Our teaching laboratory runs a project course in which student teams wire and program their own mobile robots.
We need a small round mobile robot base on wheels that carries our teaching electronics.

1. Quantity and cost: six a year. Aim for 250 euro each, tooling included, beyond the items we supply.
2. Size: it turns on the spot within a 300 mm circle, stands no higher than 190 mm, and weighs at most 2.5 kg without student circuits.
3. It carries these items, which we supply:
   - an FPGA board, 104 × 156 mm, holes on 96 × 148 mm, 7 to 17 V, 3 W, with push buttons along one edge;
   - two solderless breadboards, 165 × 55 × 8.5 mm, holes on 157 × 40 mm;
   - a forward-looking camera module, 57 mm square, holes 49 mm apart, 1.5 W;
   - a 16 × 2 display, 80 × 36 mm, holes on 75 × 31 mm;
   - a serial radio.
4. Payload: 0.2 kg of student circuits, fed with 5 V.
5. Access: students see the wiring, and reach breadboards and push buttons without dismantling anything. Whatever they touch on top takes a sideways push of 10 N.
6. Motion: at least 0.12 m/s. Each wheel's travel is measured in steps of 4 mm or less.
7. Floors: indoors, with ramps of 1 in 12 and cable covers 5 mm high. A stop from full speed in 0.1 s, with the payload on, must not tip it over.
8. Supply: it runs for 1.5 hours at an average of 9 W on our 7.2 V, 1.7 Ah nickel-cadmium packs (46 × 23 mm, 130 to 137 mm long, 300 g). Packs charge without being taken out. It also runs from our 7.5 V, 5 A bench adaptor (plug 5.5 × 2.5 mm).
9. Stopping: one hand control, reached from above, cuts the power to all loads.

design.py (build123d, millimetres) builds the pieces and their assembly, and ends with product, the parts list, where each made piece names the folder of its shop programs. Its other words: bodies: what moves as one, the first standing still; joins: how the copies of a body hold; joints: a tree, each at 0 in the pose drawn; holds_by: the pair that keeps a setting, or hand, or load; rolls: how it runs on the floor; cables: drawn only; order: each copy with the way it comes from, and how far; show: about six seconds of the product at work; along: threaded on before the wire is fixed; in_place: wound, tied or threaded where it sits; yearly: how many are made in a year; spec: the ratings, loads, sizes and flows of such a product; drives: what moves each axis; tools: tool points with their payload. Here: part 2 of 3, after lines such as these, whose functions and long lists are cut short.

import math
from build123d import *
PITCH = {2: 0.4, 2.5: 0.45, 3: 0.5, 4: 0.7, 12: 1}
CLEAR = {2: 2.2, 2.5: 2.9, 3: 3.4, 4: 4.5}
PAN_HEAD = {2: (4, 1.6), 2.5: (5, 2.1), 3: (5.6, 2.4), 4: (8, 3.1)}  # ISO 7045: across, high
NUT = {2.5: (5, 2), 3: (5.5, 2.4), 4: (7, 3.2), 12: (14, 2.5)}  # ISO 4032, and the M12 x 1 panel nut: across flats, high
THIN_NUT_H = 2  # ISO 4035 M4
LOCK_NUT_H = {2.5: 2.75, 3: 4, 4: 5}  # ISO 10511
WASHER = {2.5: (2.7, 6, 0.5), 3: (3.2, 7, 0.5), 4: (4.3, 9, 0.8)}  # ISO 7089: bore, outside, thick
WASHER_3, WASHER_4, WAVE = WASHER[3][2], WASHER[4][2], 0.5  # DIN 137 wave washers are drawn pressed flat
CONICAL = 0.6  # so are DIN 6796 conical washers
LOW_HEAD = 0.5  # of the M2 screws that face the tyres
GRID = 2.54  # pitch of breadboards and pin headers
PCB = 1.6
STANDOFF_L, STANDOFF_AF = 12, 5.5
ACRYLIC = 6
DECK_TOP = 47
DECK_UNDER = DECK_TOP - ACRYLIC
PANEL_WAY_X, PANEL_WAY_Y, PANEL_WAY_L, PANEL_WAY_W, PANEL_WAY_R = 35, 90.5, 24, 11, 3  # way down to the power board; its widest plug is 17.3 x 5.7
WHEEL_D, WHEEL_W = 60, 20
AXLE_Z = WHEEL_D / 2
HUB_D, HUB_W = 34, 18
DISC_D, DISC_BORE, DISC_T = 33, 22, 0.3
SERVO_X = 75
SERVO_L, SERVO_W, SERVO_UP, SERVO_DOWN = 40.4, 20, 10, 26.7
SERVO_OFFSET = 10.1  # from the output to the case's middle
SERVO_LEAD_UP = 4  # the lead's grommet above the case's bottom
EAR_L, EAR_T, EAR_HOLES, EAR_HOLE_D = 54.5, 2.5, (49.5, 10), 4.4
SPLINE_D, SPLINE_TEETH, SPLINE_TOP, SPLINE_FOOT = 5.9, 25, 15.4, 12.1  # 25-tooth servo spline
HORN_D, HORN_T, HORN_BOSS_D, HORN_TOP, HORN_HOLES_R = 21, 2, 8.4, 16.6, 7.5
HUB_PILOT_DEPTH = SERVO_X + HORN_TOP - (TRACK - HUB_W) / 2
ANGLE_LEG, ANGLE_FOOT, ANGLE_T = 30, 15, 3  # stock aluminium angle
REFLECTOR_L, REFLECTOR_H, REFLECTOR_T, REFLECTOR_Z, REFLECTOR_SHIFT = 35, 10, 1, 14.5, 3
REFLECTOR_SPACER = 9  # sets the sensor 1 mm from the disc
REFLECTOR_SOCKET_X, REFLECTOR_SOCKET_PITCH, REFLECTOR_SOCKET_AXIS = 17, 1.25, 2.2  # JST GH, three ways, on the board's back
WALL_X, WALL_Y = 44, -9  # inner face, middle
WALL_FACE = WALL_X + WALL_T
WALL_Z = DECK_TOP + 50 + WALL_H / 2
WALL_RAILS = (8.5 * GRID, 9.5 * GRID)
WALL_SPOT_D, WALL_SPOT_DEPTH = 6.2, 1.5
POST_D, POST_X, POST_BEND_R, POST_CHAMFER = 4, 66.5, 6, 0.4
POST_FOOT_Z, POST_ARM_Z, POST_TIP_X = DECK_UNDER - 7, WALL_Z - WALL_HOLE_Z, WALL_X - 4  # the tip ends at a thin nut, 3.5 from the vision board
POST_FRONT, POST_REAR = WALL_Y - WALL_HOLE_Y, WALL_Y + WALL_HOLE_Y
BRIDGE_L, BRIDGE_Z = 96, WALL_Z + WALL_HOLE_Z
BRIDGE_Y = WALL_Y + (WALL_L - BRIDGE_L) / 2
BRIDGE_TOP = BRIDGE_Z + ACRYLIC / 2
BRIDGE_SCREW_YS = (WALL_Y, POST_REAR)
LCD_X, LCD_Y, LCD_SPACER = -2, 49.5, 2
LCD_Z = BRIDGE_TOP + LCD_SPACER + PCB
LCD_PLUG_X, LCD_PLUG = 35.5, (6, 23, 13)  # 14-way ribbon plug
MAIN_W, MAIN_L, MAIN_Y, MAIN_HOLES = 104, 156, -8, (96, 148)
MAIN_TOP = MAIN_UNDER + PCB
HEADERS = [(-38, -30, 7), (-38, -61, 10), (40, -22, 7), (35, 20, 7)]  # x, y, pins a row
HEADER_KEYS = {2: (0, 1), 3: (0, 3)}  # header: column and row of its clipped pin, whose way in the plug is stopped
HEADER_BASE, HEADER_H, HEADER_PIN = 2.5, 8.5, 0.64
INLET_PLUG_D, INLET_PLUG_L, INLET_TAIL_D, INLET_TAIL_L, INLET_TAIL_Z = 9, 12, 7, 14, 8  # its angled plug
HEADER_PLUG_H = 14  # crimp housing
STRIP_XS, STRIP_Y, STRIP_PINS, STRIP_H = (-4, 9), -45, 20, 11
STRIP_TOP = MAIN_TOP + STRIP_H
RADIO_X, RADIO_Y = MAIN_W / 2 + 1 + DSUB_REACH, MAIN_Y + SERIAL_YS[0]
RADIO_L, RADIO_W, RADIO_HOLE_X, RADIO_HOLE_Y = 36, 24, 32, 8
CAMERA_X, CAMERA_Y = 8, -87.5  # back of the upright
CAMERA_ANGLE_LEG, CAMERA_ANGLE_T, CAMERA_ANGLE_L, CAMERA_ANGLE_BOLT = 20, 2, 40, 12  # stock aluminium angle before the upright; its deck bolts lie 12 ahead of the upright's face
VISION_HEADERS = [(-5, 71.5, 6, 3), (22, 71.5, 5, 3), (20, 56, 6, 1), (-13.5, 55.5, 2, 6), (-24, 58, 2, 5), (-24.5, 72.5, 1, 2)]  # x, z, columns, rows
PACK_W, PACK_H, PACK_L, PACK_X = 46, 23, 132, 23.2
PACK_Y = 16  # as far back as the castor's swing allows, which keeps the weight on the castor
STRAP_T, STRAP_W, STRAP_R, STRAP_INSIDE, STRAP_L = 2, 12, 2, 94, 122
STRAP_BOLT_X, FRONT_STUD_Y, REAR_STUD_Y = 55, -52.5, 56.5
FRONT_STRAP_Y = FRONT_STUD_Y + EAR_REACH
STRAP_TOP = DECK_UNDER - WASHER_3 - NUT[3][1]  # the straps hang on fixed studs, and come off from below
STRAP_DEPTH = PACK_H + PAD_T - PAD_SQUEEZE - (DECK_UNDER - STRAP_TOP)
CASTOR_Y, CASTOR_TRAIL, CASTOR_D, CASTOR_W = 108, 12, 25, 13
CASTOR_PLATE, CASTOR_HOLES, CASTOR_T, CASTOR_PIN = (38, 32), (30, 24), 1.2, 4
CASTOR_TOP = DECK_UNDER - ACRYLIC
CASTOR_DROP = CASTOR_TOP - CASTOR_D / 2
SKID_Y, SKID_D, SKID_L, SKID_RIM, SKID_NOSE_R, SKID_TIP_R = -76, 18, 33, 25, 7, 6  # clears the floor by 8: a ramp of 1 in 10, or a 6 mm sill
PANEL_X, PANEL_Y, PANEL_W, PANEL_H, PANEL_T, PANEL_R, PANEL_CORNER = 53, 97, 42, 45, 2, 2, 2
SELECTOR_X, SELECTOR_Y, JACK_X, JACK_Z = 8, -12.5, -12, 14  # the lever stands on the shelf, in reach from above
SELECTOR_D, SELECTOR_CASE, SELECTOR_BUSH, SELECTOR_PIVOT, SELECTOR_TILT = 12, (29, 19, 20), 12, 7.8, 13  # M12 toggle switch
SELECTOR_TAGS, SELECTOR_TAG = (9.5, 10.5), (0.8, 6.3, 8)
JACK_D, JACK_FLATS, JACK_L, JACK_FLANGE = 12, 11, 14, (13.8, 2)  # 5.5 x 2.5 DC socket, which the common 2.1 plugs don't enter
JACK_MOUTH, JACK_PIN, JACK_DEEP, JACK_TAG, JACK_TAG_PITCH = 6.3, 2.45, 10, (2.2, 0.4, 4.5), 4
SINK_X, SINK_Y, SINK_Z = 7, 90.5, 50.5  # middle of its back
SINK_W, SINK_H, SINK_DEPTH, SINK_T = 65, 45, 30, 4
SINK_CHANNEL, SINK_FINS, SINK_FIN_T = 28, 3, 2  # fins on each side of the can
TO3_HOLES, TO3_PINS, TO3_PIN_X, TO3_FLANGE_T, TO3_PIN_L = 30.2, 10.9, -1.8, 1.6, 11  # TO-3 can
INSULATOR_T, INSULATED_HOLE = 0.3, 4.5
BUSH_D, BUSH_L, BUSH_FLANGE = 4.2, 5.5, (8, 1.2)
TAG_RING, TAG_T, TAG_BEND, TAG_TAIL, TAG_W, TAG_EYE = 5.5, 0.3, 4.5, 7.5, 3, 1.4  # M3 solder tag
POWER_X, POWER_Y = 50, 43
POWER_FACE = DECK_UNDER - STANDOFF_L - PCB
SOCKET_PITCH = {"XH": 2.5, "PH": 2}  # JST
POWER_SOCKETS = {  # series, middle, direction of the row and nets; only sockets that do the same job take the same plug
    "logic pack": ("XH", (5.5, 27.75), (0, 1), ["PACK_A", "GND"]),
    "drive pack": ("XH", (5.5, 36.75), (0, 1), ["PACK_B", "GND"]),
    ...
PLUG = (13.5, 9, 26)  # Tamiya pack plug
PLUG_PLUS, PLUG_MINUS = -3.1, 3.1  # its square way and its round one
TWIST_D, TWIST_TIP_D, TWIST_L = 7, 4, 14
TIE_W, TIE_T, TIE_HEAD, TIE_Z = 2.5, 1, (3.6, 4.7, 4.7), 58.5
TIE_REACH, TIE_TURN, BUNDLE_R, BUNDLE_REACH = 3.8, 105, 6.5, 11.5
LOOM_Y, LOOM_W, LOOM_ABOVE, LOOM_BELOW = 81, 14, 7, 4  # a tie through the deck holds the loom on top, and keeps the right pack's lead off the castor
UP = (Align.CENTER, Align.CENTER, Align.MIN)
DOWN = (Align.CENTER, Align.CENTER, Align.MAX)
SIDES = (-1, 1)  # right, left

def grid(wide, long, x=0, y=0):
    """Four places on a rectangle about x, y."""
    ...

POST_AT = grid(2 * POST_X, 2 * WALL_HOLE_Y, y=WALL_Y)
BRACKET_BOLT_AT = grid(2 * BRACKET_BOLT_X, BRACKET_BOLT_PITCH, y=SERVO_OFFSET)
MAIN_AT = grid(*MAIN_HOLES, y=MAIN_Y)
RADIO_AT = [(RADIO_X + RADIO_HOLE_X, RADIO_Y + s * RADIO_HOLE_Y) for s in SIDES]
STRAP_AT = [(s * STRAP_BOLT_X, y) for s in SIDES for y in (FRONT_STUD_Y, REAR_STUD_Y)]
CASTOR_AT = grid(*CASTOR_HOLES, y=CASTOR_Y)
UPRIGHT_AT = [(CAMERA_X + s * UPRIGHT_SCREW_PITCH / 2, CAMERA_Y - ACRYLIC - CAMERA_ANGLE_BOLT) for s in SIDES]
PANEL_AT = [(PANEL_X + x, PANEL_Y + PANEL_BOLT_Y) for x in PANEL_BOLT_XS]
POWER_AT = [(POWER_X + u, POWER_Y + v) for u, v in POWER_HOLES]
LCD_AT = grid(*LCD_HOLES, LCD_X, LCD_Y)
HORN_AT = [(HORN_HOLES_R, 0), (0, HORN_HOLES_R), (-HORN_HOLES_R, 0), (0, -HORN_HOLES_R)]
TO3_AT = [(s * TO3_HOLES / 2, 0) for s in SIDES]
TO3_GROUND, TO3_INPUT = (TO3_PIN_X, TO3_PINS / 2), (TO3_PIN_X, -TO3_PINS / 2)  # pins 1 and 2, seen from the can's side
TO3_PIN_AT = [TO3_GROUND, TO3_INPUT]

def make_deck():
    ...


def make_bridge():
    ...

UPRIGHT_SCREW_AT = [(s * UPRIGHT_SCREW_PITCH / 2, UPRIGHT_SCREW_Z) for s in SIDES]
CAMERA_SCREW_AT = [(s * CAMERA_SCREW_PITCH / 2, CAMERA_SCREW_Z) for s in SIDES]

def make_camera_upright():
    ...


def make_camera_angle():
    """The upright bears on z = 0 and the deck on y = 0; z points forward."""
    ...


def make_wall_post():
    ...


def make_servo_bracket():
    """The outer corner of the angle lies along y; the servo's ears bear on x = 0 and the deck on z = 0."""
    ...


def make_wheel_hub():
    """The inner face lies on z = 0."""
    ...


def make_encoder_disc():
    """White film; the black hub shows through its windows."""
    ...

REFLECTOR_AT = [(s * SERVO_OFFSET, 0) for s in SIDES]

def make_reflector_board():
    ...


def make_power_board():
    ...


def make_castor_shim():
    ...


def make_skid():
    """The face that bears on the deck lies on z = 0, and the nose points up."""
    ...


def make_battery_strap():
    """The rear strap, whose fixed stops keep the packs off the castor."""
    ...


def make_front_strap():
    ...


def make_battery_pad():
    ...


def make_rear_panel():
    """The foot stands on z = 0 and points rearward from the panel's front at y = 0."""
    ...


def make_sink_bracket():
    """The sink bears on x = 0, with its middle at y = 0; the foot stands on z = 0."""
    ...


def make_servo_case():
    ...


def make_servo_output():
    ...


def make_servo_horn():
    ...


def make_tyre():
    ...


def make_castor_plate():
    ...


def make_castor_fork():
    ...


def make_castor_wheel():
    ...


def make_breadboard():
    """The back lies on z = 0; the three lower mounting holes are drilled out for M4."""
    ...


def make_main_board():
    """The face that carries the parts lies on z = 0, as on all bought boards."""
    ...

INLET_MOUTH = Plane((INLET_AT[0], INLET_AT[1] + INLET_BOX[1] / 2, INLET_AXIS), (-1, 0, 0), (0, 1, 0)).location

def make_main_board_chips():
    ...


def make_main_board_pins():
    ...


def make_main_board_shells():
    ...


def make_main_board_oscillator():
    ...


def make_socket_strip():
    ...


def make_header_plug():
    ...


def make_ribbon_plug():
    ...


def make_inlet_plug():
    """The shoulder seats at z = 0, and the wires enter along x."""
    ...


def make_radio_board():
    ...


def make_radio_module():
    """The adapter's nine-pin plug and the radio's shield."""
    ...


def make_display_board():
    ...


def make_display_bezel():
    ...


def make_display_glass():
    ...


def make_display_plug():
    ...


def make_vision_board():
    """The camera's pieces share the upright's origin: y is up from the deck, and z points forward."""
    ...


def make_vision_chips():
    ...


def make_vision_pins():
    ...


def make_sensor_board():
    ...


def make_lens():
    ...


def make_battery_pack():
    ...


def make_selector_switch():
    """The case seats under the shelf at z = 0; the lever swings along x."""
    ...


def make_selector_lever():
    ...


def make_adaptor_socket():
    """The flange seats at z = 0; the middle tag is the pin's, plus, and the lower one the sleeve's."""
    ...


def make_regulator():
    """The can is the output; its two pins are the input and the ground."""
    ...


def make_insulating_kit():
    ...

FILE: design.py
def make_insulating_bush():
    """The flange stands on z = 0; the shank lines the holes of bracket and sink."""
    with BuildPart() as bush:
        Cylinder(BUSH_FLANGE[0] / 2, BUSH_FLANGE[1], align=UP)
        Cylinder(BUSH_D / 2, BUSH_L, align=DOWN)
        Hole(1.55)
    return bush.part


def make_solder_tag():
    with BuildPart() as tag:
        with BuildSketch():
            Circle(TAG_RING / 2)
            Rectangle(TAG_BEND + TAG_T / 2, TAG_W, align=(Align.MIN, Align.CENTER))
            Circle(WASHER[3][0] / 2, mode=Mode.SUBTRACT)
        extrude(amount=TAG_T)
        with BuildSketch(Plane.YZ.offset(TAG_BEND)):
            with Locations((0, TAG_T / 2 + TAG_TAIL - TAG_W / 2)):
                Rectangle(TAG_W, TAG_TAIL - TAG_W / 2, align=(Align.CENTER, Align.MAX))
                Circle(TAG_W / 2)
                Circle(TAG_EYE / 2, mode=Mode.SUBTRACT)
        extrude(amount=TAG_T / 2, both=True)
    return tag.part


def make_heat_sink():
    """The back lies on z = 0, and the fins run along x."""
    bank = (SINK_W - SINK_CHANNEL) / 2
    with BuildPart() as sink:
        with BuildSketch(Plane.YZ):
            Rectangle(SINK_W, SINK_T, align=(Align.CENTER, Align.MIN))
            with GridLocations(SINK_W - bank, 0, 2, 1):
                with GridLocations((bank - SINK_FIN_T) / (SINK_FINS - 1), 0, SINK_FINS, 1):
                    RectangleRounded(SINK_FIN_T, SINK_DEPTH, 0.8, align=(Align.CENTER, Align.MIN))
        extrude(amount=SINK_H / 2, both=True)
        with Locations(*TO3_AT, *TO3_PIN_AT):
            Hole(INSULATED_HOLE / 2)
    return sink.part


def make_charging_plug():
    """The leads enter at z = 0."""
    with BuildPart() as plug:
        Box(*PLUG, align=UP)
        fillet(plug.edges().filter_by(Axis.Z), 1.2)
        with Locations((0, PLUG[1] / 2, PLUG[2] - 6)):
            Box(3, 3, 3)  # catch
        with Locations((PLUG_PLUS, 0, PLUG[2])):
            Box(5, 5, 10, align=DOWN, mode=Mode.SUBTRACT)  # one square way and one round, so that it fits one way only
        with Locations((PLUG_MINUS, 0, PLUG[2])):
            Hole(2.5, 10)
        with Locations((PLUG_PLUS, 0), (PLUG_MINUS, 0)):
            Hole(1.9, 3)
    return plug.part


def make_twist_connector():
    """The wires enter at z = 0."""
    with BuildPart() as connector:
        Cone(TWIST_D / 2, TWIST_TIP_D / 2, TWIST_L, align=UP)
        fillet(connector.edges().group_by(Axis.Z)[-1], 0.8)
        Cone(TWIST_D / 2 - 0.6, TWIST_D / 2 - 1.1, 4, align=UP, mode=Mode.SUBTRACT)
    return connector.part


def make_cable_tie(reach, bundle):
    """Drawn tight round a post on the z axis and a bundle of wires that lies along +x from it."""
    with BuildPart() as tie:
        for grow, mode in ((TIE_T, Mode.ADD), (0, Mode.SUBTRACT)):
            near, far = POST_D / 2 + grow, bundle + grow
            sine = (bundle - POST_D / 2) / reach
            cosine = math.sqrt(1 - sine**2)
            with BuildSketch():
                Circle(near)
                with Locations((reach, 0)):
                    Circle(far)
                Polygon((-near * sine, near * cosine), (-near * sine, -near * cosine), (reach - far * sine, -far * cosine), (reach - far * sine, far * cosine), align=None)
            extrude(amount=TIE_W / 2, both=True, mode=mode)
        with Locations((-(POST_D + TIE_T + TIE_HEAD[0]) / 2, 0)):
            Box(*TIE_HEAD)
    return tie.part


def make_loom_tie():
    """It runs through two holes, round the wires on both faces of the deck, whose top is z = 0."""
    high = LOOM_ABOVE + ACRYLIC + LOOM_BELOW
    with BuildPart() as tie:
        for grow, mode in ((TIE_T, Mode.ADD), (0, Mode.SUBTRACT)):
            with BuildSketch(Plane.YZ):
                with Locations((0, LOOM_ABOVE - high / 2)):
                    RectangleRounded(LOOM_W + 2 * grow, high + 2 * grow, 1 + grow)
            extrude(amount=TIE_W / 2, both=True, mode=mode)
        with Locations(Pos(0, (LOOM_W + TIE_T + TIE_HEAD[0]) / 2, TIE_HEAD[2] / 2) * Rot(0, 0, 90)):
            Box(*TIE_HEAD)
    return tie.part


# Bought: fasteners

def make_pan_screw(d, length, high=None):
    across, high = PAN_HEAD[d][0], high or PAN_HEAD[d][1]
    with BuildPart() as screw:
        Cylinder(across / 2, high, align=UP)
        fillet(screw.edges().group_by(Axis.Z)[-1], 0.55 * high)
        Cylinder(d / 2, length, align=DOWN)
        chamfer(screw.edges().group_by(Axis.Z)[0], 0.12 * d)
        with Locations(Pos(0, 0, high), Pos(0, 0, high) * Rot(0, 0, 90)):
            Box(0.5 * across, 0.2 * d, 0.6 * high, align=DOWN, mode=Mode.SUBTRACT)
    return screw.part


def hexagon(across, high, turn=0):
    with BuildPart() as bar:
        Cylinder(0.59 * across, high, align=UP)
        chamfer(bar.edges().filter_by(GeomType.CIRCLE), 0.08 * across)
        with BuildSketch():
            RegularPolygon(across / 2, 6, major_radius=False, rotation=turn)
        extrude(amount=high, mode=Mode.INTERSECT)
    return bar.part


def make_nut(d, high=None):
    with BuildPart() as nut:
        add(hexagon(NUT[d][0], high or NUT[d][1]))
        Hole(d / 2)
    return nut.part


def make_lock_nut(d):
    across, high = NUT[d]
    with BuildPart() as nut:
        add(hexagon(across, high))
        with Locations((0, 0, high)):
            Cone(0.475 * across, 0.4 * across, LOCK_NUT_H[d] - high, align=UP)  # collar round the nylon ring
        Hole(d / 2)
    return nut.part


def make_standoff():
    with BuildPart() as standoff:
        add(hexagon(STANDOFF_AF, STANDOFF_L, 30))
        Hole(1.5)
    return standoff.part


def make_ring(bore, outside, high):
    """A washer or a round spacer."""
    with BuildPart() as ring:
        Cylinder(outside / 2, high, align=UP)
        Hole(bore / 2)
    return ring.part


# Places

def up(places, z):
    return [Pos(x, y, z) for x, y in places]


def down(places, z):
    return [Pos(x, y, z) * Rot(180, 0, 0) for x, y in places]


def outward(side, x, y, z):
    """z points away from the centre line, y up."""
    return Plane((side * x, y, z), (0, side, 0), (side, 0, 0)).location


def inward(side, x, y, z):
    return outward(side, x, y, z) * Rot(0, 180, 0)


def on(frames, places, z, flip=False):
    return [frame * place for frame in frames for place in (down if flip else up)(places, z)]


SERVOS = [Plane((s * SERVO_X, 0, AXLE_Z), (0, -1, 0), (s, 0, 0)).location for s in SIDES]
EAR_AT = grid(*EAR_HOLES, x=-SERVO_OFFSET)
HUB_FACE = HORN_TOP - HUB_PILOT_DEPTH
REFLECTORS = [outward(s, SERVO_X + REFLECTOR_SPACER, 0, REFLECTOR_Z) for s in SIDES]
FRONT_BOLT_AT, REAR_BOLT_AT = BRACKET_BOLT_AT[0::2], BRACKET_BOLT_AT[1::2]
WALL_BOLT_AT = [(s, y) for s in SIDES for y in (POST_FRONT, POST_REAR)] + [(s, WALL_Y) for s in SIDES]
CAMERA = Plane((CAMERA_X, CAMERA_Y, DECK_TOP), (1, 0, 0), (0, -1, 0)).location
PANEL = Pos(PANEL_X, PANEL_Y, DECK_TOP)
SELECTOR = PANEL * Pos(SELECTOR_X, SELECTOR_Y, PANEL_H - PANEL_T)
JACK = PANEL * Plane((JACK_X, PANEL_T, JACK_Z), (-1, 0, 0), (0, 1, 0)).location  # z points rearward, y up
SINK = Plane((SINK_X, SINK_Y, DECK_TOP + SINK_Z), (0, 0, 1), (-1, 0, 0)).location  # z points to the right, x up
CAN_Z = SINK_T + INSULATOR_T
TAG = SINK * Pos(*TO3_AT[0], CAN_Z + TO3_FLANGE_T) * Rot(0, 0, 180)  # on the can itself, under the lower screw's head
BUSH_TOP = -PANEL_T - BUSH_FLANGE[1]
MAIN = Pos(0, MAIN_Y, MAIN_TOP)
RADIO = Pos(RADIO_X, RADIO_Y, MAIN_TOP)
DISPLAY = Pos(LCD_X, LCD_Y, LCD_Z)
STRAPS = [Pos(0, FRONT_STRAP_Y, STRAP_TOP) * Rot(0, 0, 180), Pos(0, REAR_STUD_Y, STRAP_TOP)]
CASTOR = Pos(0, CASTOR_Y, CASTOR_TOP)
PLUGS = [Plane((-68, 97, 117), (0, 1, 0), (4, 0, -1)).location, Plane((-53, 82, 123), (0, 1, 0), (4, 0, -1)).location]
TWISTS = [Plane((-51, -52, 53.5), (1, 0, 0), (0, 1, 0)).location, Plane((-44, 28, 51), (0, 1, 0), (-1, 0, 0)).location]

if __name__ == "__main__":
    servo_case, servo_output, horn = make_servo_case(), make_servo_output(), make_servo_horn()
    bracket, hub, tyre, disc, reflector = make_servo_bracket(), make_wheel_hub(), make_tyre(), make_encoder_disc(), make_reflector_board()
    breadboard, post, socket_strip, standoff = make_breadboard(), make_wall_post(), make_socket_strip(), make_standoff()
    pack, pad, bush = make_battery_pack(), make_battery_pad(), make_insulating_bush()
    plug, twist = make_charging_plug(), make_twist_connector()
    post_tie, bundle_tie = make_cable_tie(TIE_REACH, POST_D / 2), make_cable_tie(BUNDLE_REACH, BUNDLE_R)
    screw = {size: make_pan_screw(*size) for size in ((2, 6), (2, 8), (2.5, 12), (3, 6), (3, 12), (3, 14), (3, 16), (3, 20), (4, 16), (4, 20))}
    low_screw = make_pan_screw(2, 12, LOW_HEAD)
    nut, lock_nut = {d: make_nut(d) for d in (3, 4, 12)}, {d: make_lock_nut(d) for d in LOCK_NUT_H}
    thin_nut, conical = make_nut(4, THIN_NUT_H), make_ring(*WASHER[3][:2], CONICAL)
    washer, wave = {d: make_ring(*WASHER[d]) for d in WASHER}, {d: make_ring(*WASHER[d][:2], WAVE) for d in (3, 4)}
    long_spacer, short_spacer = make_ring(CLEAR[2], 4, REFLECTOR_SPACER), make_ring(CLEAR[2], 4, LCD_SPACER)
    assembly = Compound(children=[
        Pos(0, 0, DECK_UNDER) * make_deck(),  # Deck-1
        *[Pos(s * SERVO_X, SERVO_OFFSET, DECK_UNDER) * Rot(180, 0, 90 + 90 * s) * bracket for s in SIDES],  # Servo bracket
        *[p * servo_case for p in SERVOS],  # Servo case
        *[p * servo_output for p in SERVOS],  # Servo output
        *[p * wave[3] for p in on(SERVOS, EAR_AT, EAR_T)],  # Servo washer
        *[p * screw[3, 6] for p in on(SERVOS, EAR_AT, EAR_T + WAVE)],  # Servo screw
        *[p * horn for p in SERVOS],  # Servo horn
        *[p * Pos(0, 0, HORN_TOP) * screw[3, 6] for p in SERVOS],  # Horn screw
        *[p * Pos(0, 0, HUB_FACE) * hub for p in SERVOS],  # Wheel hub
        *[p * screw[2, 6] for p in on(SERVOS, HORN_AT, HORN_TOP - HORN_T, flip=True)],  # Hub screw, thread lock
        *[p * Pos(0, 0, HUB_FACE + HUB_W / 2) * tyre for p in SERVOS],  # Tyre
        *[p * Pos(0, 0, HUB_FACE - DISC_T) * disc for p in SERVOS],  # Encoder disc
        *[p * reflector for p in REFLECTORS],  # Reflector board
        *[p * long_spacer for p in on(REFLECTORS, REFLECTOR_AT, -REFLECTOR_SPACER)],  # Reflector spacer
        *[p * low_screw for p in on(REFLECTORS, REFLECTOR_AT, REFLECTOR_T)],  # Reflector screw, thread lock
        *[p * washer[4] for p in up(BRACKET_BOLT_AT, DECK_TOP)],  # Bracket washer
        *[p * wave[4] for p in down(FRONT_BOLT_AT, DECK_UNDER - ANGLE_T)],  # Bracket wave washer
        *[p * screw[4, 20] for p in down(FRONT_BOLT_AT, DECK_UNDER - ANGLE_T - WAVE)],  # Front bracket screw
        *[p * screw[4, 16] for p in up(REAR_BOLT_AT, DECK_TOP + WASHER_4)],  # Rear bracket screw
        *[p * nut[4] for p in up(FRONT_BOLT_AT, DECK_TOP + WASHER_4)],  # Front bracket nut
        *[p * lock_nut[4] for p in down(REAR_BOLT_AT, DECK_UNDER - ANGLE_T)],  # Rear bracket nut
        CASTOR * make_castor_shim(),  # Castor shim-1
        CASTOR * make_castor_plate(),  # Castor plate-1
        CASTOR * make_castor_fork(),  # Castor fork-1
        CASTOR * Pos(0, CASTOR_TRAIL, -CASTOR_DROP) * Rot(0, 90, 0) * make_castor_wheel(),  # Castor wheel-1
        *[p * screw[3, 20] for p in down(CASTOR_AT, CASTOR_TOP - CASTOR_T)],  # Castor screw
        Pos(SINK_X, SINK_Y, DECK_TOP) * make_sink_bracket(),  # Sink bracket-1
        *[p * washer[3] for p in up(CASTOR_AT[:2], DECK_TOP)],  # Castor washer
        *[p * lock_nut[3] for p in up(CASTOR_AT[:2], DECK_TOP + WASHER_3) + up(CASTOR_AT[2:], DECK_TOP + PANEL_T)],  # Castor nut
        Pos(0, SKID_Y, DECK_UNDER) * Rot(180, 0, 0) * make_skid(),  # Skid-1
        Pos(0, SKID_Y, DECK_TOP) * washer[4],  # Skid washer-1
        Pos(0, SKID_Y, DECK_TOP + WASHER_4) * screw[4, 16],  # Skid screw-1
        *[Pos(s * PACK_X, PACK_Y, DECK_UNDER - PACK_H / 2) * pack for s in SIDES],  # Battery pack
        STRAPS[0] * make_front_strap(),  # Front strap-1
        STRAPS[1] * make_battery_strap(),  # Battery strap-1
        *[p * Pos(0, 0, -STRAP_DEPTH) * pad for p in STRAPS],  # Battery pad
        *[p * washer[3] for p in up(STRAP_AT, DECK_TOP) + down(STRAP_AT, DECK_UNDER)],  # Stud washer
        *[p * screw[3, 16] for p in up(STRAP_AT, DECK_TOP + WASHER_3)],  # Strap screw
        *[p * nut[3] for p in down(STRAP_AT, DECK_UNDER - WASHER_3)],  # Stud nut
        *[p * wave[3] for p in down(STRAP_AT, STRAP_TOP - STRAP_T)],  # Strap washer
        *[p * nut[3] for p in down(STRAP_AT, STRAP_TOP - STRAP_T - WAVE)],  # Strap nut
        *[p * standoff for p in up(MAIN_AT + RADIO_AT, DECK_TOP) + down(POWER_AT, DECK_UNDER)],  # Standoff
        *[p * washer[3] for p in down(MAIN_AT + RADIO_AT, DECK_UNDER) + up(POWER_AT[:2], DECK_TOP)],  # Standoff washer
        *[p * screw[3, 12] for p in down(MAIN_AT + RADIO_AT, DECK_UNDER - WASHER_3) + up(POWER_AT[:2], DECK_TOP + WASHER_3)],  # Standoff screw
        *[p * wave[3] for p in up(MAIN_AT + RADIO_AT, MAIN_TOP) + down(POWER_AT, POWER_FACE)],  # Board washer
        *[p * screw[3, 6] for p in up(MAIN_AT + RADIO_AT, MAIN_TOP + WAVE) + down(POWER_AT, POWER_FACE - WAVE)],  # Board screw
        Pos(POWER_X, POWER_Y, POWER_FACE + PCB) * Rot(180, 0, 0) * make_power_board(),  # Power board-1
        PANEL * make_rear_panel(),  # Rear panel-1
        *[p * wave[3] for p in up(PANEL_AT, DECK_TOP + PANEL_T)],  # Panel washer
        *[p * screw[3, 14] for p in up(PANEL_AT, DECK_TOP + PANEL_T + WAVE)],  # Panel screw
        Pos(*PANEL_AT[0], DECK_UNDER) * Rot(180, 0, 0) * washer[3],  # Panel nut washer-1
        Pos(*PANEL_AT[0], DECK_UNDER - WASHER_3) * Rot(180, 0, 0) * lock_nut[3],  # Panel nut-1
        SELECTOR * make_selector_switch(),  # Selector switch-1
        SELECTOR * make_selector_lever(),  # Selector lever-1
        SELECTOR * Pos(0, 0, PANEL_T) * nut[12],  # Selector nut-1
        JACK * make_adaptor_socket(),  # Adaptor socket-1
        JACK * Pos(0, 0, -PANEL_T) * Rot(180, 0, 0) * nut[12],  # Socket nut-1
        SINK * make_heat_sink(),  # Heat sink-1
        SINK * Pos(0, 0, SINK_T) * make_insulating_kit(),  # Insulating kit-1
        SINK * Pos(0, 0, CAN_Z) * make_regulator(),  # Regulator-1
        TAG * make_solder_tag(),  # Solder tag-1
        *[p * screw[3, 16] for p in [TAG * Pos(0, 0, TAG_T)] + on([SINK], TO3_AT[1:], CAN_Z + TO3_FLANGE_T)],  # Regulator screw
        *[p * bush for p in on([SINK], TO3_AT, -PANEL_T, flip=True)],  # Insulating bush
        *[p * washer[3] for p in on([SINK], TO3_AT, BUSH_TOP, flip=True)],  # Regulator washer
        *[p * conical for p in on([SINK], TO3_AT, BUSH_TOP - WASHER_3, flip=True)],  # Conical washer
        *[p * lock_nut[3] for p in on([SINK], TO3_AT, BUSH_TOP - WASHER_3 - CONICAL, flip=True)],  # Regulator nut
        MAIN * make_main_board(),  # Main board-1
        MAIN * make_main_board_chips(),  # Main board chips-1
        MAIN * make_main_board_pins(),  # Main board pins-1
        MAIN * make_main_board_shells(),  # Main board shells-1
        MAIN * make_main_board_oscillator(),  # Main board oscillator-1
        *[Pos(x, STRIP_Y, MAIN_TOP) * socket_strip for x in STRIP_XS],  # Socket strip
        MAIN * Pos(*HEADERS[2][:2], HEADER_BASE) * make_header_plug(),  # Header plug-1
        MAIN * Pos(*HEADERS[3][:2], HEADER_BASE) * make_ribbon_plug(),  # Ribbon plug-1
        MAIN * INLET_MOUTH * make_inlet_plug(),  # Inlet plug-1
        RADIO * make_radio_board(),  # Radio board-1
        RADIO * make_radio_module(),  # Radio module-1
        CAMERA * make_camera_upright(),  # Camera upright-1
        CAMERA * Pos(0, 0, ACRYLIC) * make_camera_angle(),  # Camera angle-1
        *[p * washer[3] for p in on([CAMERA], UPRIGHT_SCREW_AT, 0, flip=True) + down(UPRIGHT_AT, DECK_UNDER)],  # Upright washer
        *[p * screw[3, 14] for p in on([CAMERA], UPRIGHT_SCREW_AT, -WASHER_3, flip=True) + up(UPRIGHT_AT, DECK_TOP + CAMERA_ANGLE_T)],  # Upright screw
        *[p * lock_nut[3] for p in on([CAMERA], UPRIGHT_SCREW_AT, ACRYLIC + CAMERA_ANGLE_T) + down(UPRIGHT_AT, DECK_UNDER - WASHER_3)],  # Upright nut
        CAMERA * make_vision_board(),  # Vision board-1
        CAMERA * make_vision_chips(),  # Vision board chips-1
        CAMERA * make_vision_pins(),  # Vision board pins-1
        CAMERA * make_sensor_board(),  # Sensor board-1
        CAMERA * make_lens(),  # Camera lens-1
        *[p * washer[2.5] for p in on([CAMERA], CAMERA_SCREW_AT, ACRYLIC)],  # Camera washer
        *[p * screw[2.5, 12] for p in on([CAMERA], CAMERA_SCREW_AT, ACRYLIC + WASHER[2.5][2])],  # Camera screw
        *[p * lock_nut[2.5] for p in on([CAMERA], CAMERA_SCREW_AT, -PCB, flip=True)],  # Camera nut
        *[outward(s, WALL_X, WALL_Y, WALL_Z) * breadboard for s in SIDES],  # Breadboard
        *[Pos(x, y, POST_FOOT_Z) * Rot(0, 0, 180 * (x > 0)) * post for x, y in POST_AT],  # Wall post
        *[p * washer[4] for p in up(POST_AT, DECK_TOP) + down(POST_AT, DECK_UNDER)],  # Foot washer
        *[p * nut[4] for p in up(POST_AT, DECK_TOP + WASHER_4)],  # Foot nut
        *[p * lock_nut[4] for p in down(POST_AT, DECK_UNDER - WASHER_4)],  # Foot lock nut
        *[outward(s, WALL_FACE, y, POST_ARM_Z) * washer[4] for s, y in WALL_BOLT_AT],  # Outer washer
        *[outward(s, WALL_FACE + WASHER_4, y, POST_ARM_Z) * nut[4] for s, y in WALL_BOLT_AT[:4]],  # Outer nut
        *[outward(s, WALL_FACE + WASHER_4, y, POST_ARM_Z) * screw[4, 16] for s, y in WALL_BOLT_AT[4:]],  # Wall screw
        *[inward(s, WALL_X, y, POST_ARM_Z) * washer[4] for s, y in WALL_BOLT_AT],  # Inner washer
        *[inward(s, WALL_X - WASHER_4, y, POST_ARM_Z) * wave[4] for s, y in WALL_BOLT_AT[:4]],  # Post washer
        *[inward(s, WALL_X - WASHER_4 - WAVE, y, POST_ARM_Z) * thin_nut for s, y in WALL_BOLT_AT[:4]],  # Post nut
        *[inward(s, WALL_X - WASHER_4, y, POST_ARM_Z) * lock_nut[4] for s, y in WALL_BOLT_AT[4:]],  # Inner nut
        Pos(0, BRIDGE_Y, BRIDGE_TOP - ACRYLIC) * make_bridge(),  # Bridge-1
        *[outward(s, WALL_FACE - WALL_SPOT_DEPTH, y, BRIDGE_Z) * screw[3, 16] for s in SIDES for y in BRIDGE_SCREW_YS],  # Bridge screw
        DISPLAY * make_display_board(),  # Display board-1
        DISPLAY * make_display_bezel(),  # Display bezel-1
        DISPLAY * make_display_glass(),  # Display glass-1
        DISPLAY * make_display_plug(),  # Display plug-1
        *[p * short_spacer for p in up(LCD_AT, BRIDGE_TOP)],  # Display spacer
        *[p * screw[2, 8] for p in up(LCD_AT, LCD_Z)],  # Display screw
        *[p * plug for p in PLUGS],  # Charging plug
        *[p * twist for p in TWISTS],  # Twist connector
        *[Pos(s * POST_X, POST_FRONT, TIE_Z) * Rot(0, 0, TIE_TURN) * post_tie for s in SIDES],  # Post tie
        *[Pos(-POST_X, POST_REAR, TIE_Z + z) * Rot(0, 0, turn) * bundle_tie for z, turn in ((0, 55), (10, 65))],  # Bundle tie
        Pos(0, LOOM_Y, DECK_TOP) * make_loom_tie(),  # Loom tie-1
    ])


# Harness

def wire(d, colour, *corners):
    """A wire along straight runs between corners, which are rounded as widely as the runs allow, up to eight diameters."""
    corners = [Vector(c) for c in corners]
    runs = [b - a for a, b in zip(corners, corners[1:])]
    need = [0, *(math.tan(math.radians(a.get_angle(b)) / 2) for a, b in zip(runs, runs[1:])), 0]
    room = [run.length / max(a + b, 1e-6) for run, a, b in zip(runs, need, need[1:])]
    points = [(corners[0], runs[0])]
    for k in range(1, len(runs)):
        cut = need[k] * min(room[k - 1], room[k], 8 * d)
        for run, way in ((runs[k - 1], -1), (runs[k], 1)):
            point = corners[k] + run.normalized() * way * cut
            if (point - points[-1][0]).length > 0.5 and (point - corners[-1]).length > 0.5:
                points.append((point, run))
    points.append((corners[-1], runs[-1]))
    return {"d": d, "finish": f"{colour} plastic", "through": [["frame", [round(v, 2) for v in p], [round(v, 3) for v in run.normalized()]] for p, run in points]}


def socket(name, net, low, nth=0):
    """The last two corners of a wire that rises into a socket of the power board, at the nth pin of that net."""
    series, (u, v), (du, dv), nets = POWER_SOCKETS[name]
    shift = ([pin for pin, other in enumerate(nets) if other == net][nth] - (len(nets) - 1) / 2) * SOCKET_PITCH[series]
    return [(POWER_X + u + du * shift, POWER_Y + v + dv * shift, z) for z in (low, POWER_FACE)]


def descent(column, row, high, name, net, low=12.5, nth=0):
    """The last corners of a wire that drops through the way beside the rear panel, and runs to its socket."""
    x, y = PANEL_WAY_X + (column - 3.5) * 2.5, PANEL_WAY_Y + (row - 1.5) * 2.1
    return [(x, y, high), (x, y, DECK_UNDER), (x, y, low), *socket(name, net, low, nth)]


def loom(lane, layer):
    """The corners of a wire that crosses behind the main board, through the loom's tie."""
    return [(x, LOOM_Y + (lane - 2.5) * 2, DECK_TOP + 1 + 2 * layer) for x in (-10, 14)]


def at(place, x, y, z):
    return (place * Pos(x, y, z)).position


def strip(which, row, contact, rise=17):
    """The last two corners of a wire that drops into a socket strip."""
    return [(STRIP_XS[which] + row * GRID / 2, STRIP_Y + (contact - (STRIP_PINS - 1) / 2) * GRID, STRIP_TOP + z) for z in (rise, -1)]


def camera_pin(header, column, row, back=9):
    """The first two corners of a wire that leaves a pin on the back of the vision board."""
    x, z, columns, rows = VISION_HEADERS[header]
    return [at(CAMERA, x + (column - (columns - 1) / 2) * GRID, z + (row - (rows - 1) / 2) * GRID, -PCB - HEADER_H - b) for b in (0, back)]


def header_pin(header, column, row, rise=15):
    """The last two corners of a wire that drops into a plug on the main board."""
    x, y, pins = HEADERS[header]
    end = HEADER_BASE + HEADER_PLUG_H if (column, row) == HEADER_KEYS[header] else HEADER_H
    return [at(MAIN, x + (column - 0.5) * GRID, y + (row - (pins - 1) / 2) * GRID, z) for z in (HEADER_H + rise, end)]


def rail(side, along, row, top):
    """A contact of a breadboard's supply rail, and a corner in front of it."""
    return [(side * (WALL_FACE + out), WALL_Y + along * GRID, WALL_Z + top * WALL_RAILS[row]) for out in (-1, 11)]


def tied(side, k, top):
    """The corners of the k-th wire that runs down a front post, through its tie."""
    lane = Vector(side * POST_X, POST_FRONT) + Vector(TIE_REACH, 0.75 - 1.5 * k).rotate(Axis.Z, TIE_TURN)
    return [lane + (0, 0, z) for z in (top, TIE_Z - 1, LOW_RUN)]


def crossing(k):
    """The corners of a wire of the right reflector board, from under the main board round its left edge."""
    return [(54, -34 - 1.5 * k, LOW_RUN), (54, -34 - 1.5 * k, 84), *header_pin(2, 1, 2 - k)]


def camera_feed(k):
    """The corners of a supply wire from the vision board to the foot of the front right post."""
    return [*camera_pin(4, k, 0, 10 + 1.5 * k), (-25, -72 + 1.5 * k, 91), (-46, -85 + 1.5 * k, 87), *tied(-1, k, 99 - 2 * k)]

def charging_lead(n, k):
    """The corners of the n-th plug's red or black tail, from its splice up the rear right post. Red lies in the square way of both plugs."""
    way, x, y, z = (PLUG_PLUS, PLUG_MINUS)[k], -61.5 + 3 * n, 78.5 + 3 * k, DECK_TOP + 1.5 + 3 * n
    return [(SPLICE_X, y, z), (x, y, z), (x, y, 68), *[(-69, 79 + 4 * k, 106)] * n, at(PLUGS[n], way, 0, 2 * n - 19), at(PLUGS[n], way, 0, 3)]


def reflector_pin(side, k, out):
    """The first two corners of a wire that leaves a reflector board's socket."""
    return [at(REFLECTORS[side > 0], REFLECTOR_SOCKET_X + x, (1 - k) * REFLECTOR_SOCKET_PITCH, -REFLECTOR_SOCKET_AXIS) for x in (2, out)]


def selector_tag(throw, pole):
    """The first two corners of a wire that leaves a tag of the selector toward the way through the deck."""
    tip = at(SELECTOR, throw * SELECTOR_TAGS[0], pole * SELECTOR_TAGS[1] / 2, -SELECTOR_CASE[2] - SELECTOR_TAG[2])
    return [tip, (tip.X, tip.Y, 51 - 1.5 * throw)]


PAIR = ("#8c1c24", "black")
RIBBON = ("brown", "#8c1c24", "orange", "yellow", "green", "blue", "purple", "grey", "white", "black", "brown", "#8c1c24", "orange", "yellow")
RED, BLACK = PAIR
TRIO = (*PAIR, "white")
PACK_END = PACK_Y + PACK_L / 2
GROMMET_X, GROMMET_Y = SERVO_X - SERVO_DOWN + SERVO_LEAD_UP, SERVO_OFFSET - SERVO_L / 2 - 1
LOW_RUN = 52  # height of the wires that lie along the deck
INLET = at(MAIN * INLET_MOUTH, INLET_TAIL_L - 3, 0, INLET_TAIL_Z)
SPLICE_X = -32  # the charging plugs' thick tails are soldered to thinner wire here

# Supply rails:
#   logic, 6 to 8.4 V, 1.4 A at most: right pack > 3 A fuse > selector pole 1 > step-up converter, which stops below about 5.7 V
#   9 V, 0.8 A: converter > socket "logic" > main board and camera; the main board's regulators feed display (5 V), radio and reflector boards (3.3 V)
#   drive, 7.2 V, 3 A peak: left pack > 3 A fuse > selector pole 2 > regulator
#   5 V, 3 A: regulator > both servo sockets (1 A stall each), and a resettable 0.5 A fuse > each rail socket > a breadboard
#   adaptor, 7.5 V regulated, 5 A, of which 4.1 A are drawn at most: socket > two contacts a pole > 5 A fuse > reverse-blocking FET > the selector's other throw on both poles
#   charging, 1.7 A at most: each plug, square way plus > socket "charge" > its pack's fuse > the pack, whatever the selector's position
# The selector's middle position cuts both rails and is the stop switch.
# Each servo has its driver inside and takes pulses of 0.8 to 2.2 ms at 33 Hz: header plug > socket "logic" > servo socket > its white wire.
# Each reflector board reports on a three-wire lead to the header plug. The camera and the radio report on serial lines.
# Every lead is made up on the bench, and the plug at one of its ends passes each way that it runs through.
# The wires' JST housings, their crimps and the sleeves over solder joints are left undrawn
CABLES = [
    # packs to the power board
    *[wire(1.8, colour, (-34 + 2 * k, PACK_END + 0.5, 30), (-34 + 2 * k, 92 - 2 * k, 30), (-18, 86.8 - 2 * k, 38.5), (14, 86.8 - 2 * k, 38.5), (34, 85.5 - 2 * k, 30), (40, 85.5 - 2 * k, 13),
           *socket("logic pack", net, 13)) for k, (colour, net) in enumerate(zip(PAIR, ("PACK_A", "GND")))],
    *[wire(1.8, colour, (38 + 2 * k, PACK_END + 0.5, 27), (38 + 2 * k, 91, 26), (42 + 2 * k, 91, 13), *socket("drive pack", net, 13))
      for k, (colour, net) in enumerate(zip(PAIR, ("PACK_B", "GND")))],
    # charging leads, from the rear right post
    *[wire(2.8, PAIR[k], *charging_lead(n, k)) for n in (0, 1) for k in (0, 1)],
    *[wire(1.8, PAIR[k], (p := Vector(charging_lead(n, k)[0])), p + (8, 0, 0), *loom(2 + 2 * n + k, 0), *descent(0, 2 * n + k, 55, "charge", net, 11, n * k))
      for n, plus in enumerate(("FUSED_A", "FUSED_B")) for k, net in enumerate((plus, "GND"))],
    # selector, adaptor socket and regulator to the power board
    *[wire(1.6, RED, *selector_tag(throw, pole), *descent(column, 1 + throw, 51 - 1.5 * throw, "selector", net, 14, nth))
      for pole, column, tags in ((-1, 7, (("FUSED_A", 0), ("LOGIC", 0), ("ADAPTOR", 0))), (1, 6, (("FUSED_B", 0), ("DRIVE", 0), ("ADAPTOR", 1))))
      for throw, (net, nth) in zip((-1, 0, 1), tags)],
    *[wire(1.4, colour, (p := at(JACK, 0.7 - 1.4 * twin, -k * JACK_TAG_PITCH, -JACK_L - JACK_TAG[2])), (p.X, 73 + 2.5 * k, p.Z), (p.X - 3, 73 + 2.5 * k, 48.5 + 1.5 * k),
           *descent(4 + twin, 1 - k, 48.5 + 1.5 * k, "adaptor", net, 14, twin)) for k, (colour, net) in enumerate(zip(PAIR, ("DC_IN", "GND"))) for twin in (0, 1)],
    *[wire(1.6, colour, (p := at(SINK, *pin, CAN_Z - TO3_PIN_L + 1)), (p.X, p.Y, 75), (p.X, 88 + row, 62), (p.X, 88 + row, 53), *descent(3, row, 53, "regulator", net))
      for colour, pin, row, net in ((BLACK, TO3_GROUND, 3, "GND"), (RED, TO3_INPUT, 1, "DRIVE"))],
    wire(1.6, "orange", (p := at(TAG, TAG_BEND + TAG_T, 0, TAG_TAIL - TAG_W / 2)), (p.X, p.Y, 70), (p.X, 87, 57), (14, 87.5, 57), *descent(3, 2, 57, "regulator", "+5V")),
    # logic supply, arching over to the main board's inlet
    *[wire(1.5, colour, (p := INLET + (0, 1.6 * k - 0.8, 0.9)), p - (11, 0, 0), (-35, 76.2 + 1.6 * k, 85), (-47, 76.2 + 1.6 * k, 81), (-57, 79 + 1.6 * k, 75), (-56, 79 + 1.6 * k, 60),
           (-56, 79 + 1.6 * k, 54.2), (-28, 79 + 1.6 * k, 54.2), *loom(3 + k, 2), *descent(2, 2 + k, 53, "logic", net)) for k, (colour, net) in enumerate(zip(PAIR, ("+9V", "GND")))],
    # servo pulses and their return, from the header plug
    *[wire(1.1, colour, *header_pin(2, 0, 5 - k, 18)[::-1], (56 + 1.2 * k, -21 - 1.2 * k, 87), (56 + 1.2 * k, -21 - 1.2 * k, 54), (36 + 1.2 * k, 10, 54), (31 + 1.2 * k, 76, 55),
           *descent(3 + k, row, 55, "logic", net, nth=nth))
      for k, (colour, net, nth, row) in enumerate(((BLACK, "GND", 1, 0), ("white", "PULSE_R", 0, 3), ("white", "PULSE_L", 0, 3)))],
    # right servo's lead, in the bundle beside the main board; its white core hangs loose
    *[wire(1.5, colour, (-GROMMET_X, GROMMET_Y, AXLE_Z - 1.5 * k), (-GROMMET_X - 2 - 1.5 * k, -27.5, AXLE_Z - 1.5 * k), (-54.5 - 1.5 * k, -27.5, 57.5 + k), (-56 - 1.5 * k, 40, 58 + 1.5 * k),
           (-56 - 1.5 * k, 62, 54 + k), (-54 - 1.5 * k, 73.5 + 1.5 * k, 52), (-28, 73.5 + 1.5 * k, 50), *loom(k, 1), *descent(1, 1 + k, 51, "right servo", net, 11))
      for k, (colour, net) in enumerate(zip(PAIR, ("+5V", "GND")))],
    wire(1.3, "white", (-GROMMET_X, GROMMET_Y, AXLE_Z + 1.5), (-GROMMET_X, -29, AXLE_Z + 1.5), (-57, -29.5, 42), (-58.5, -29, 53), (-62, -18, 55), (-61, -2, 54), (-58, 17, 56), (-42, 26, 56.5),
         (-36, 74, 48.5), *loom(0, 0), *descent(1, 0, 50, "right servo", "PULSE_R", 11)),
    # right wall's upper rails
    *[wire(1.4, colour, *rail(-1, 29.5, k, 1), (-67.5, 61 + 1.5 * k, 136), (-68.5, 52 + 1.5 * k, 125), (-68, 58 + 1.5 * k, 96), (-59 + 1.5 * k, 75.8, 74), (-58.5 + 1.5 * k, 75.8, 60),
           (-58.5 + 1.5 * k, 75.8 + k, 53.5 + k), (-28, 76 + 1.5 * k, 53.5), *loom(1 + k, 2), *descent(2, k, 53, "right rail", net))
      for k, (colour, net) in enumerate(zip(PAIR, ("RAIL_R", "GND")))],
    # left servo's lead, and the left wall's lower rails
    *[wire(1.4, colour, (GROMMET_X, GROMMET_Y, AXLE_Z + 1.4 - 1.4 * k), (GROMMET_X, -23 + 1.4 * k, AXLE_Z + 1.4 - 1.4 * k), (58 + 1.5 * k, -23 + 1.4 * k, 14), (62 + 1.5 * k, 48 - 1.5 * k, 14),
           *socket("left servo", net, 14)) for k, (colour, net) in enumerate(zip(TRIO, ("+5V", "GND", "PULSE_L")))],
    *[wire(1.4, colour, *rail(1, -27.5, k, -1), *tied(1, k, 90), (73, -66 - 1.5 * k, 55), (57 + 1.4 * k, -30.5 + 1.4 * k, LOW_RUN), (57 + 1.4 * k, -30.5 + 1.4 * k, DECK_UNDER),
           (57 + 1.4 * k, -30.5 + 1.4 * k, 12), (67 + 1.5 * k, 48 - 1.5 * k, 12), *socket("left rail", net, 12)) for k, (colour, net) in enumerate(zip(PAIR, ("RAIL_L", "GND")))],
    # reflector boards: 3.3 V, ground and signal to the plug at the main board's left edge
    *[wire(1, colour, *(start := reflector_pin(1, k, 12)), (76.5 + 1.1 * k, start[1].Y, 18.2), (76.5 + 1.1 * k, -27 - 1.1 * k, 18.2), (53.3 + 0.4 * k, -27 - 1.1 * k, 18.2),
           (53.3 + 0.4 * k, -27 - 1.1 * k, 84), *header_pin(2, 1, 5 - k)) for k, colour in enumerate(TRIO)],
    *[wire(1, colour, *(start := reflector_pin(-1, k, 13.5)), (-51 - 1.2 * k, -30.5, start[1].Z), *tail) for k, colour, tail in (
        *[(k, colour, [(-51 - 1.2 * k, -30.5, LOW_RUN), (-42, -30.5 - 1.2 * k, LOW_RUN), *crossing(k)]) for k, colour in enumerate(PAIR)],
        (2, "white", [(-56.5, -31, 40), (-57, -31, 55), (-55, -40, 68), (-55, -51, 83), (-46, -50, 94), (20, -38, 96), *header_pin(2, 1, 0, 20)]))],
    # camera's supply: from the main board's plug, forward in the bundle and up the front right post, with a twist connector in each core
    *[wire(1.6, colour, (p := INLET + (0, 1.6 * k - 0.8, -0.9)), p - (12, 0, 0), (-35, 74 + 1.6 * k, 82), (-47, 72.5 + 1.6 * k, 78), (-58.5 + k, 71, 68 - 2 * k), (-61, 52, 57 - 1.8 * k), *tail)
      for k, colour, tail in (
        (0, RED, [(-60, 0, 58.3), (-46, -22, 56), (-44, -40, 56), (-39.5, -52, 54), (-39.5, -66, 53.5), (-50.2, -66, 53.5), at(TWISTS[0], 0.8, 0, 4)]),
        (1, BLACK, [(-50, 41, 52), (-35, 41, 51), (-35, 28.8, 51), at(TWISTS[1], 0.8, 0, 4)]))],
    wire(1.6, RED, *camera_feed(0), (-52, -66, 53.5), at(TWISTS[0], -0.8, 0, 4)),
    wire(1.6, BLACK, *camera_feed(1), (-37, -71, LOW_RUN), (-37, -52, 54), (-42.2, -40, 56), (-44.2, -22, 56), (-58.5, -3, 56), (-54, 13, 53), (-35, 15, 51), (-35, 27.2, 51), at(TWISTS[1], -0.8, 0, 4)),
    # radio's supply
    *[wire(1.1, colour, at(RADIO, 16 + k * GRID, 1.5 - RADIO_W / 2, 0), at(RADIO, 16 + k * GRID, 1.5 - RADIO_W / 2, 18), *header_pin(2, k, 6)) for k, colour in enumerate(PAIR)],
    # camera's serial and signal wires, arching between the walls
    *[wire(1.3, "white", *camera_pin(4, k % 2, 4 - k // 2, 7), (-14 + 1.5 * k, -63, 97), *strip(0, -1, 1 + k, 12)) for k in range(3)],
    wire(1.3, "white", *camera_pin(5, 0, 1, 7), (-9, -66, 142), (-8, -27, 140), (-6, -8, 120), *strip(0, -1, 18)),
    wire(1.3, "white", *camera_pin(0, 0, 2, 7), (5, -70, 135), (24, -70, 133), (25, -33, 135), (24, -42, 110), *strip(1, 1, 6)),
    wire(1.3, RED, *camera_pin(1, 0, 2, 7), (21, -70, 138), (20, -50, 138), (20, -24, 112), *strip(1, 1, 15)),
    wire(1.3, RED, *strip(1, -1, 19)[::-1], (25, -3, 112), (25, -19, 141), (26, -42, 129), (25, -56, 104), *strip(1, 1, 2, 13)),
    # display ribbon; the display runs on four data lines, and the core of D0 ends short of the plug's stopped way
    *[wire(1.2, colour, (p := at(DISPLAY, LCD_PLUG_X + LCD_PLUG[0] / 2 - 1, (k - 6.5) * GRID / 2, LCD_PLUG[2] - 3)), (41, p.Y, p.Z), (41, p.Y, 134),
           *header_pin(3, k % 2, k // 2, 28)) for k, colour in enumerate(RIBBON)],
]


# The product

def made(folder, material, finish, **more):
    return {"folder": folder, "material": material, "finish": finish, **more}


def bought(name, material, finish, grams, **more):
    return {"bought": name, "material": material, "finish": finish, "grams": grams, **more}


def thread(male, d, pitch, start, end):
    return {"threads": [{"male": male, "d": d, "pitch": pitch, "from": [0, 0, start], "to": [0, 0, end]}]}


def copies(name, *numbers):
    return [f"{name}-{n}" for n in numbers]


def numbered(name, count, first=1):
    return copies(name, *range(first, first + count))


def put(names, way, travel=30):
    return {"put": [names] if isinstance(names, str) else names, "from": list(way), "travel": travel}


ABOVE, BELOW, FRONT, REAR, RIGHT, LEFT = (0, 0, 1), (0, 0, -1), (0, -1, 0), (0, 1, 0), (-1, 0, 0), (1, 0, 0)
SERVO = "hobby servo standard, converted for endless rotation, 4 to 8 V, 0.30 N m stall, 48 rpm, 450 mm lead with JST PH plug"
SWIVEL = "swivel castor 25 x 13, nylon wheel, top plate 38 x 32, 10 kg"
FPGA = "FPGA development board with soft processor, 1 MB SRAM, 16 MB SDRAM, 8 MB flash, 7 to 17 V 3 W"
TRACKER = "colour-tracking camera module, 160 x 255, 50 frames/s, 6 to 15 V 1.5 W"
LCD = "character LCD module 16 x 2, 80 x 36, with 14-way ribbon plug, 5 V"
MODEM = "serial radio module with nine-pin adapter, 115.2 to 921.6 kbit/s, 3.3 V 0.2 W"
TOGGLE = "two-pole changeover lever switch, centre off, M12 bush, 10 A 28 V DC"
PANEL_NUT = "panel nut M12 x 1, 14 across flats"
HUB_SCREW, REFLECTOR_SCREW = "Hub screw, thread lock", "Reflector screw, thread lock"
STANDARD = {
    "ISO7045 M2x6": [HUB_SCREW], "ISO7045 M2x8": ["Display screw"], "ISO7045 M2.5x12": ["Camera screw"],
    "ISO7045 M3x6": ["Servo screw", "Horn screw", "Board screw"], "ISO7045 M3x12": ["Standoff screw"], "ISO7045 M3x14": ["Panel screw", "Upright screw"],
    "ISO7045 M3x16": ["Bridge screw", "Strap screw", "Regulator screw"], "ISO7045 M3x20": ["Castor screw"],
    "ISO7045 M4x16": ["Rear bracket screw", "Skid screw", "Wall screw"], "ISO7045 M4x20": ["Front bracket screw"],
    "ISO4032 M3": ["Stud nut", "Strap nut"], "ISO4032 M4": ["Front bracket nut", "Foot nut", "Outer nut"], "ISO4035 M4": ["Post nut"],
    "ISO10511 M2.5": ["Camera nut"], "ISO10511 M3": ["Castor nut", "Panel nut", "Regulator nut", "Upright nut"], "ISO10511 M4": ["Rear bracket nut", "Foot lock nut", "Inner nut"],
    "ISO7089 M2.5": ["Camera washer"], "ISO7089 M3": ["Castor washer", "Stud washer", "Standoff washer", "Panel nut washer", "Upright washer", "Regulator washer"],
    "ISO7089 M4": ["Bracket washer", "Skid washer", "Foot washer", "Outer washer", "Inner washer"],
    "DIN137 M3": ["Servo washer", "Strap washer", "Board washer", "Panel washer"], "DIN137 M4": ["Bracket wave washer", "Post washer"]}
MAIN_UNIT = ["Main board-1", "Main board chips-1", "Main board pins-1", "Main board shells-1", "Main board oscillator-1"]
CAMERA_UNIT = ["Vision board-1", "Vision board chips-1", "Vision board pins-1", "Sensor board-1", "Camera lens-1"]
DISPLAY_UNIT = ["Display board-1", "Display bezel-1", "Display glass-1", "Display plug-1"]
DRIVES = (("right", 1, -1), ("left", 2, 1))
STRAP_COPIES = ((1, "Front strap-1"), (2, "Battery strap-1"))


def wheel_body(n):
    return [f"{name}-{n}" for name in ("Servo output", "Servo horn", "Horn screw", "Wheel hub", "Tyre", "Encoder disc")] + numbered(HUB_SCREW, 4, 4 * n - 3)


def drive_steps(name, n, side):
    out = (side, 0, 0)
    return [
        {"group": f"{name} drive", "steps": [
            {"put": [f"Servo bracket-{n}"]}, put([f"Servo case-{n}", f"Servo output-{n}"], ABOVE),
            put(numbered("Servo washer", 4, 4 * n - 3), out), put(numbered("Servo screw", 4, 4 * n - 3), out),
            put(numbered("Reflector spacer", 2, 2 * n - 1), out), put(f"Reflector board-{n}", out), put(numbered(REFLECTOR_SCREW, 2, 2 * n - 1), out)]},
        put(f"@{name} drive", BELOW, 50)]


def wheel_steps(name, n, side):
    """The wheel rises into its opening and is pushed inward onto the spline."""
    out, back = (side, 0, 0), (-side, 0, 0)
    return [
        {"group": f"{name} wheel", "steps": [
            {"put": [f"Wheel hub-{n}"]}, put(f"Tyre-{n}", out), put(f"Encoder disc-{n}", back), put(f"Servo horn-{n}", back), put(numbered(HUB_SCREW, 4, 4 * n - 3), back)]},
        {"put": [f"@{name} wheel"], "path": [[side * (SPLINE_TOP - SPLINE_FOOT + 0.1), 0, 0], [0, 0, -WHEEL_D - 10]]}, put(f"Horn screw-{n}", out)]


def wall_steps(n, side):
    out, back, posts = (side, 0, 0), (-side, 0, 0), (2 * n - 1, 2 * n)
    return [
        *[{"group": f"post {k}", "steps": [{"put": [f"Wall post-{k}"]}, put(f"Foot nut-{k}", BELOW), put(f"Outer nut-{k}", back)]} for k in posts],
        {"group": f"wall {n}", "steps": [
            {"put": [f"Breadboard-{n}"]}, put(copies("Outer washer", *posts, 4 + n), out), *[put(f"@post {k}", out) for k in posts], put(f"Wall screw-{n}", out),
            put(copies("Inner washer", *posts, 4 + n), back), put(copies("Post washer", *posts), back), put([*copies("Post nut", *posts), f"Inner nut-{n}"], back)]}]


product = {
    "name": "RoboAl4 round acrylic mobile robot base",
    "yearly": 6,
    "pieces": {
        "Deck": made("deck", "acrylic", "clear"),
        "Bridge": made("bridge", "acrylic", "clear"),
        "Camera upright": made("camera_upright", "acrylic", "clear"),
        "Castor shim": made("castor_shim", "acrylic", "clear"),
        "Wall post": made("wall_post", "steel C45", "blackened steel"),
        "Servo bracket": made("servo_bracket", "aluminium 6063-T6", "aluminium"),
        "Camera angle": made("camera_angle", "aluminium 6063-T6", "aluminium"),
        "Wheel hub": made("wheel_hub", "aluminium 6061-T6", "black paint"),
        "Encoder disc": made("encoder_disc", "PET", "white plastic"),
        "Skid": made("skid", "acetal (POM)", "black plastic"),
        "Battery strap": made("battery_strap", "aluminium 5052-H32", "aluminium"),
        "Front strap": made("front_strap", "aluminium 5052-H32", "aluminium"),
        "Battery pad": made("battery_pad", "foam", "black rubber"),
        "Rear panel": made("rear_panel", "aluminium 5052-H32", "aluminium"),
        "Sink bracket": made("sink_bracket", "aluminium 5052-H32", "aluminium"),
        "Reflector board": made("reflector_board", "FR4", "green"),
        "Power board": made("power_board", "FR4", "green"),
        # A bought unit is drawn from outside as a few pieces, each under its main material; motor, gears, contacts and tracks lie within
        "Servo case": bought(SERVO, "pa6, glass-filled", "black plastic", 40),
        "Servo output": bought(SERVO, "pa6", "black plastic", 1, **thread(False, 3, PITCH[3], SPLINE_TOP, SPLINE_TOP - 6)),
        "Servo horn": bought("round servo horn 21 mm, 25-tooth spline", "pa6", "white plastic", 1),
        "Tyre": bought("ribbed model tyre 60 x 20 for a 29 mm rim", "rubber", "black rubber", 30),
        "Castor plate": bought(SWIVEL, "mild steel", "zinc steel", 16),
        "Castor fork": bought(SWIVEL, "mild steel", "zinc steel", 11),
        "Castor wheel": bought(SWIVEL, "pa6", "white plastic", 7),
        "Breadboard": bought("solderless breadboard 165 x 55, 840 contacts", "ABS", "#e4e4e0 plastic", 85),  # the laboratory drills out its three lower holes
        "Main board": bought(FPGA, "FR4", "#1d4650 paint", 65),
        "Main board chips": bought(FPGA, "epoxy", "#26282a plastic", 20),
        "Main board pins": bought(FPGA, "brass", "gold", 4),
        "Main board shells": bought(FPGA, "mild steel", "nickel", 28),
        "Main board oscillator": bought(FPGA, "PBT", "#c8c8c2 plastic", 3),
        "Socket strip": bought("pin socket, female 2x20, 2.54 mm pitch, 11 mm high", "PBT", "black plastic", 4),
        "Radio board": bought(MODEM, "FR4", "green", 4),
        "Radio module": bought(MODEM, "mild steel", "nickel", 11),
        "Display board": bought(LCD, "FR4", "#1f5238 paint", 9),
        "Display bezel": bought(LCD, "mild steel", "black paint", 7),
        "Display glass": bought(LCD, "glass", "#d5ddcf plastic", 11),
        "Display plug": bought(LCD, "PBT", "black plastic", 3),
        "Vision board": bought(TRACKER, "FR4", "#9c1a26 paint", 11),
        "Vision board chips": bought(TRACKER, "epoxy", "black plastic", 7),
        "Vision board pins": bought(TRACKER, "brass", "nickel", 2),
        "Sensor board": bought(TRACKER, "FR4", "#1f4a34 paint", 5),
        "Camera lens": bought(TRACKER, "ABS", "black plastic", 7),
        "Battery pack": bought("NiCd battery pack 7.2 V 1.7 Ah, six sub-C cells", "steel cells in a PVC sleeve", "black plastic", 300),
        "Charging plug": bought("Tamiya battery plug, two poles, 15 A", "pa66", "natural white nylon", 3),
        "Twist connector": bought("twist-on wire connector, 22 to 18 AWG", "PP", "#e0b414 plastic", 0.5),
        "Post tie": bought("cable tie 2.5 x 100, nylon, 80 N", "pa66", "black plastic", 0.2, flexible=True),
        "Bundle tie": bought("cable tie 2.5 x 100, nylon, 80 N", "pa66", "black plastic", 0.3, flexible=True),
        "Loom tie": bought("cable tie 2.5 x 100, nylon, 80 N", "pa66", "black plastic", 0.3, flexible=True),
        "Selector switch": bought(TOGGLE, "brass", "nickel", 23, **thread(True, SELECTOR_D, PITCH[12], 0.5, SELECTOR_BUSH)),
        "Selector lever": bought(TOGGLE, "brass", "chrome", 5.5),
        "Selector nut": bought(PANEL_NUT, "brass", "nickel", 1.2, **thread(False, SELECTOR_D, PITCH[12], 0, NUT[12][1])),
        "Adaptor socket": bought("DC power socket 5.5 x 2.5 with M12 neck and solder tags, 24 V 5 A", "pa6, glass-filled", "black plastic", 2.6, **thread(True, JACK_D, PITCH[12], -JACK_L, 0)),
        "Socket nut": bought(PANEL_NUT, "brass", "nickel", 1.2, **thread(False, JACK_D, PITCH[12], 0, NUT[12][1])),
        "Regulator": bought("low-dropout voltage regulator LT1085CK-5, 5 V 3 A, TO-3", "mild steel", "nickel", 11),
        "Insulating kit": bought("TO-3 insulating thermal pad, glass cloth in silicone, 0.5 K/W", "silicone", "grey rubber", 0.4),
        "Insulating bush": bought("TO-3 insulating bush M3, shank 4.2 x 5.5, flange 8", "PPS-GF40", "black plastic", 0.15),
        "Conical washer": bought("conical spring washer DIN 6796 M3, 3.2 x 7 x 0.6", "spring steel", "blackened steel", 0.14),
        "Heat sink": bought("extruded heat sink 65 x 30 x 45, drilled for TO-3, 4.5 K/W", "aluminium", "black anodised aluminium", 68),
        "Solder tag": bought("solder tag M3, tail bent up 90 deg", "brass, tinned", "tinned", 0.1),
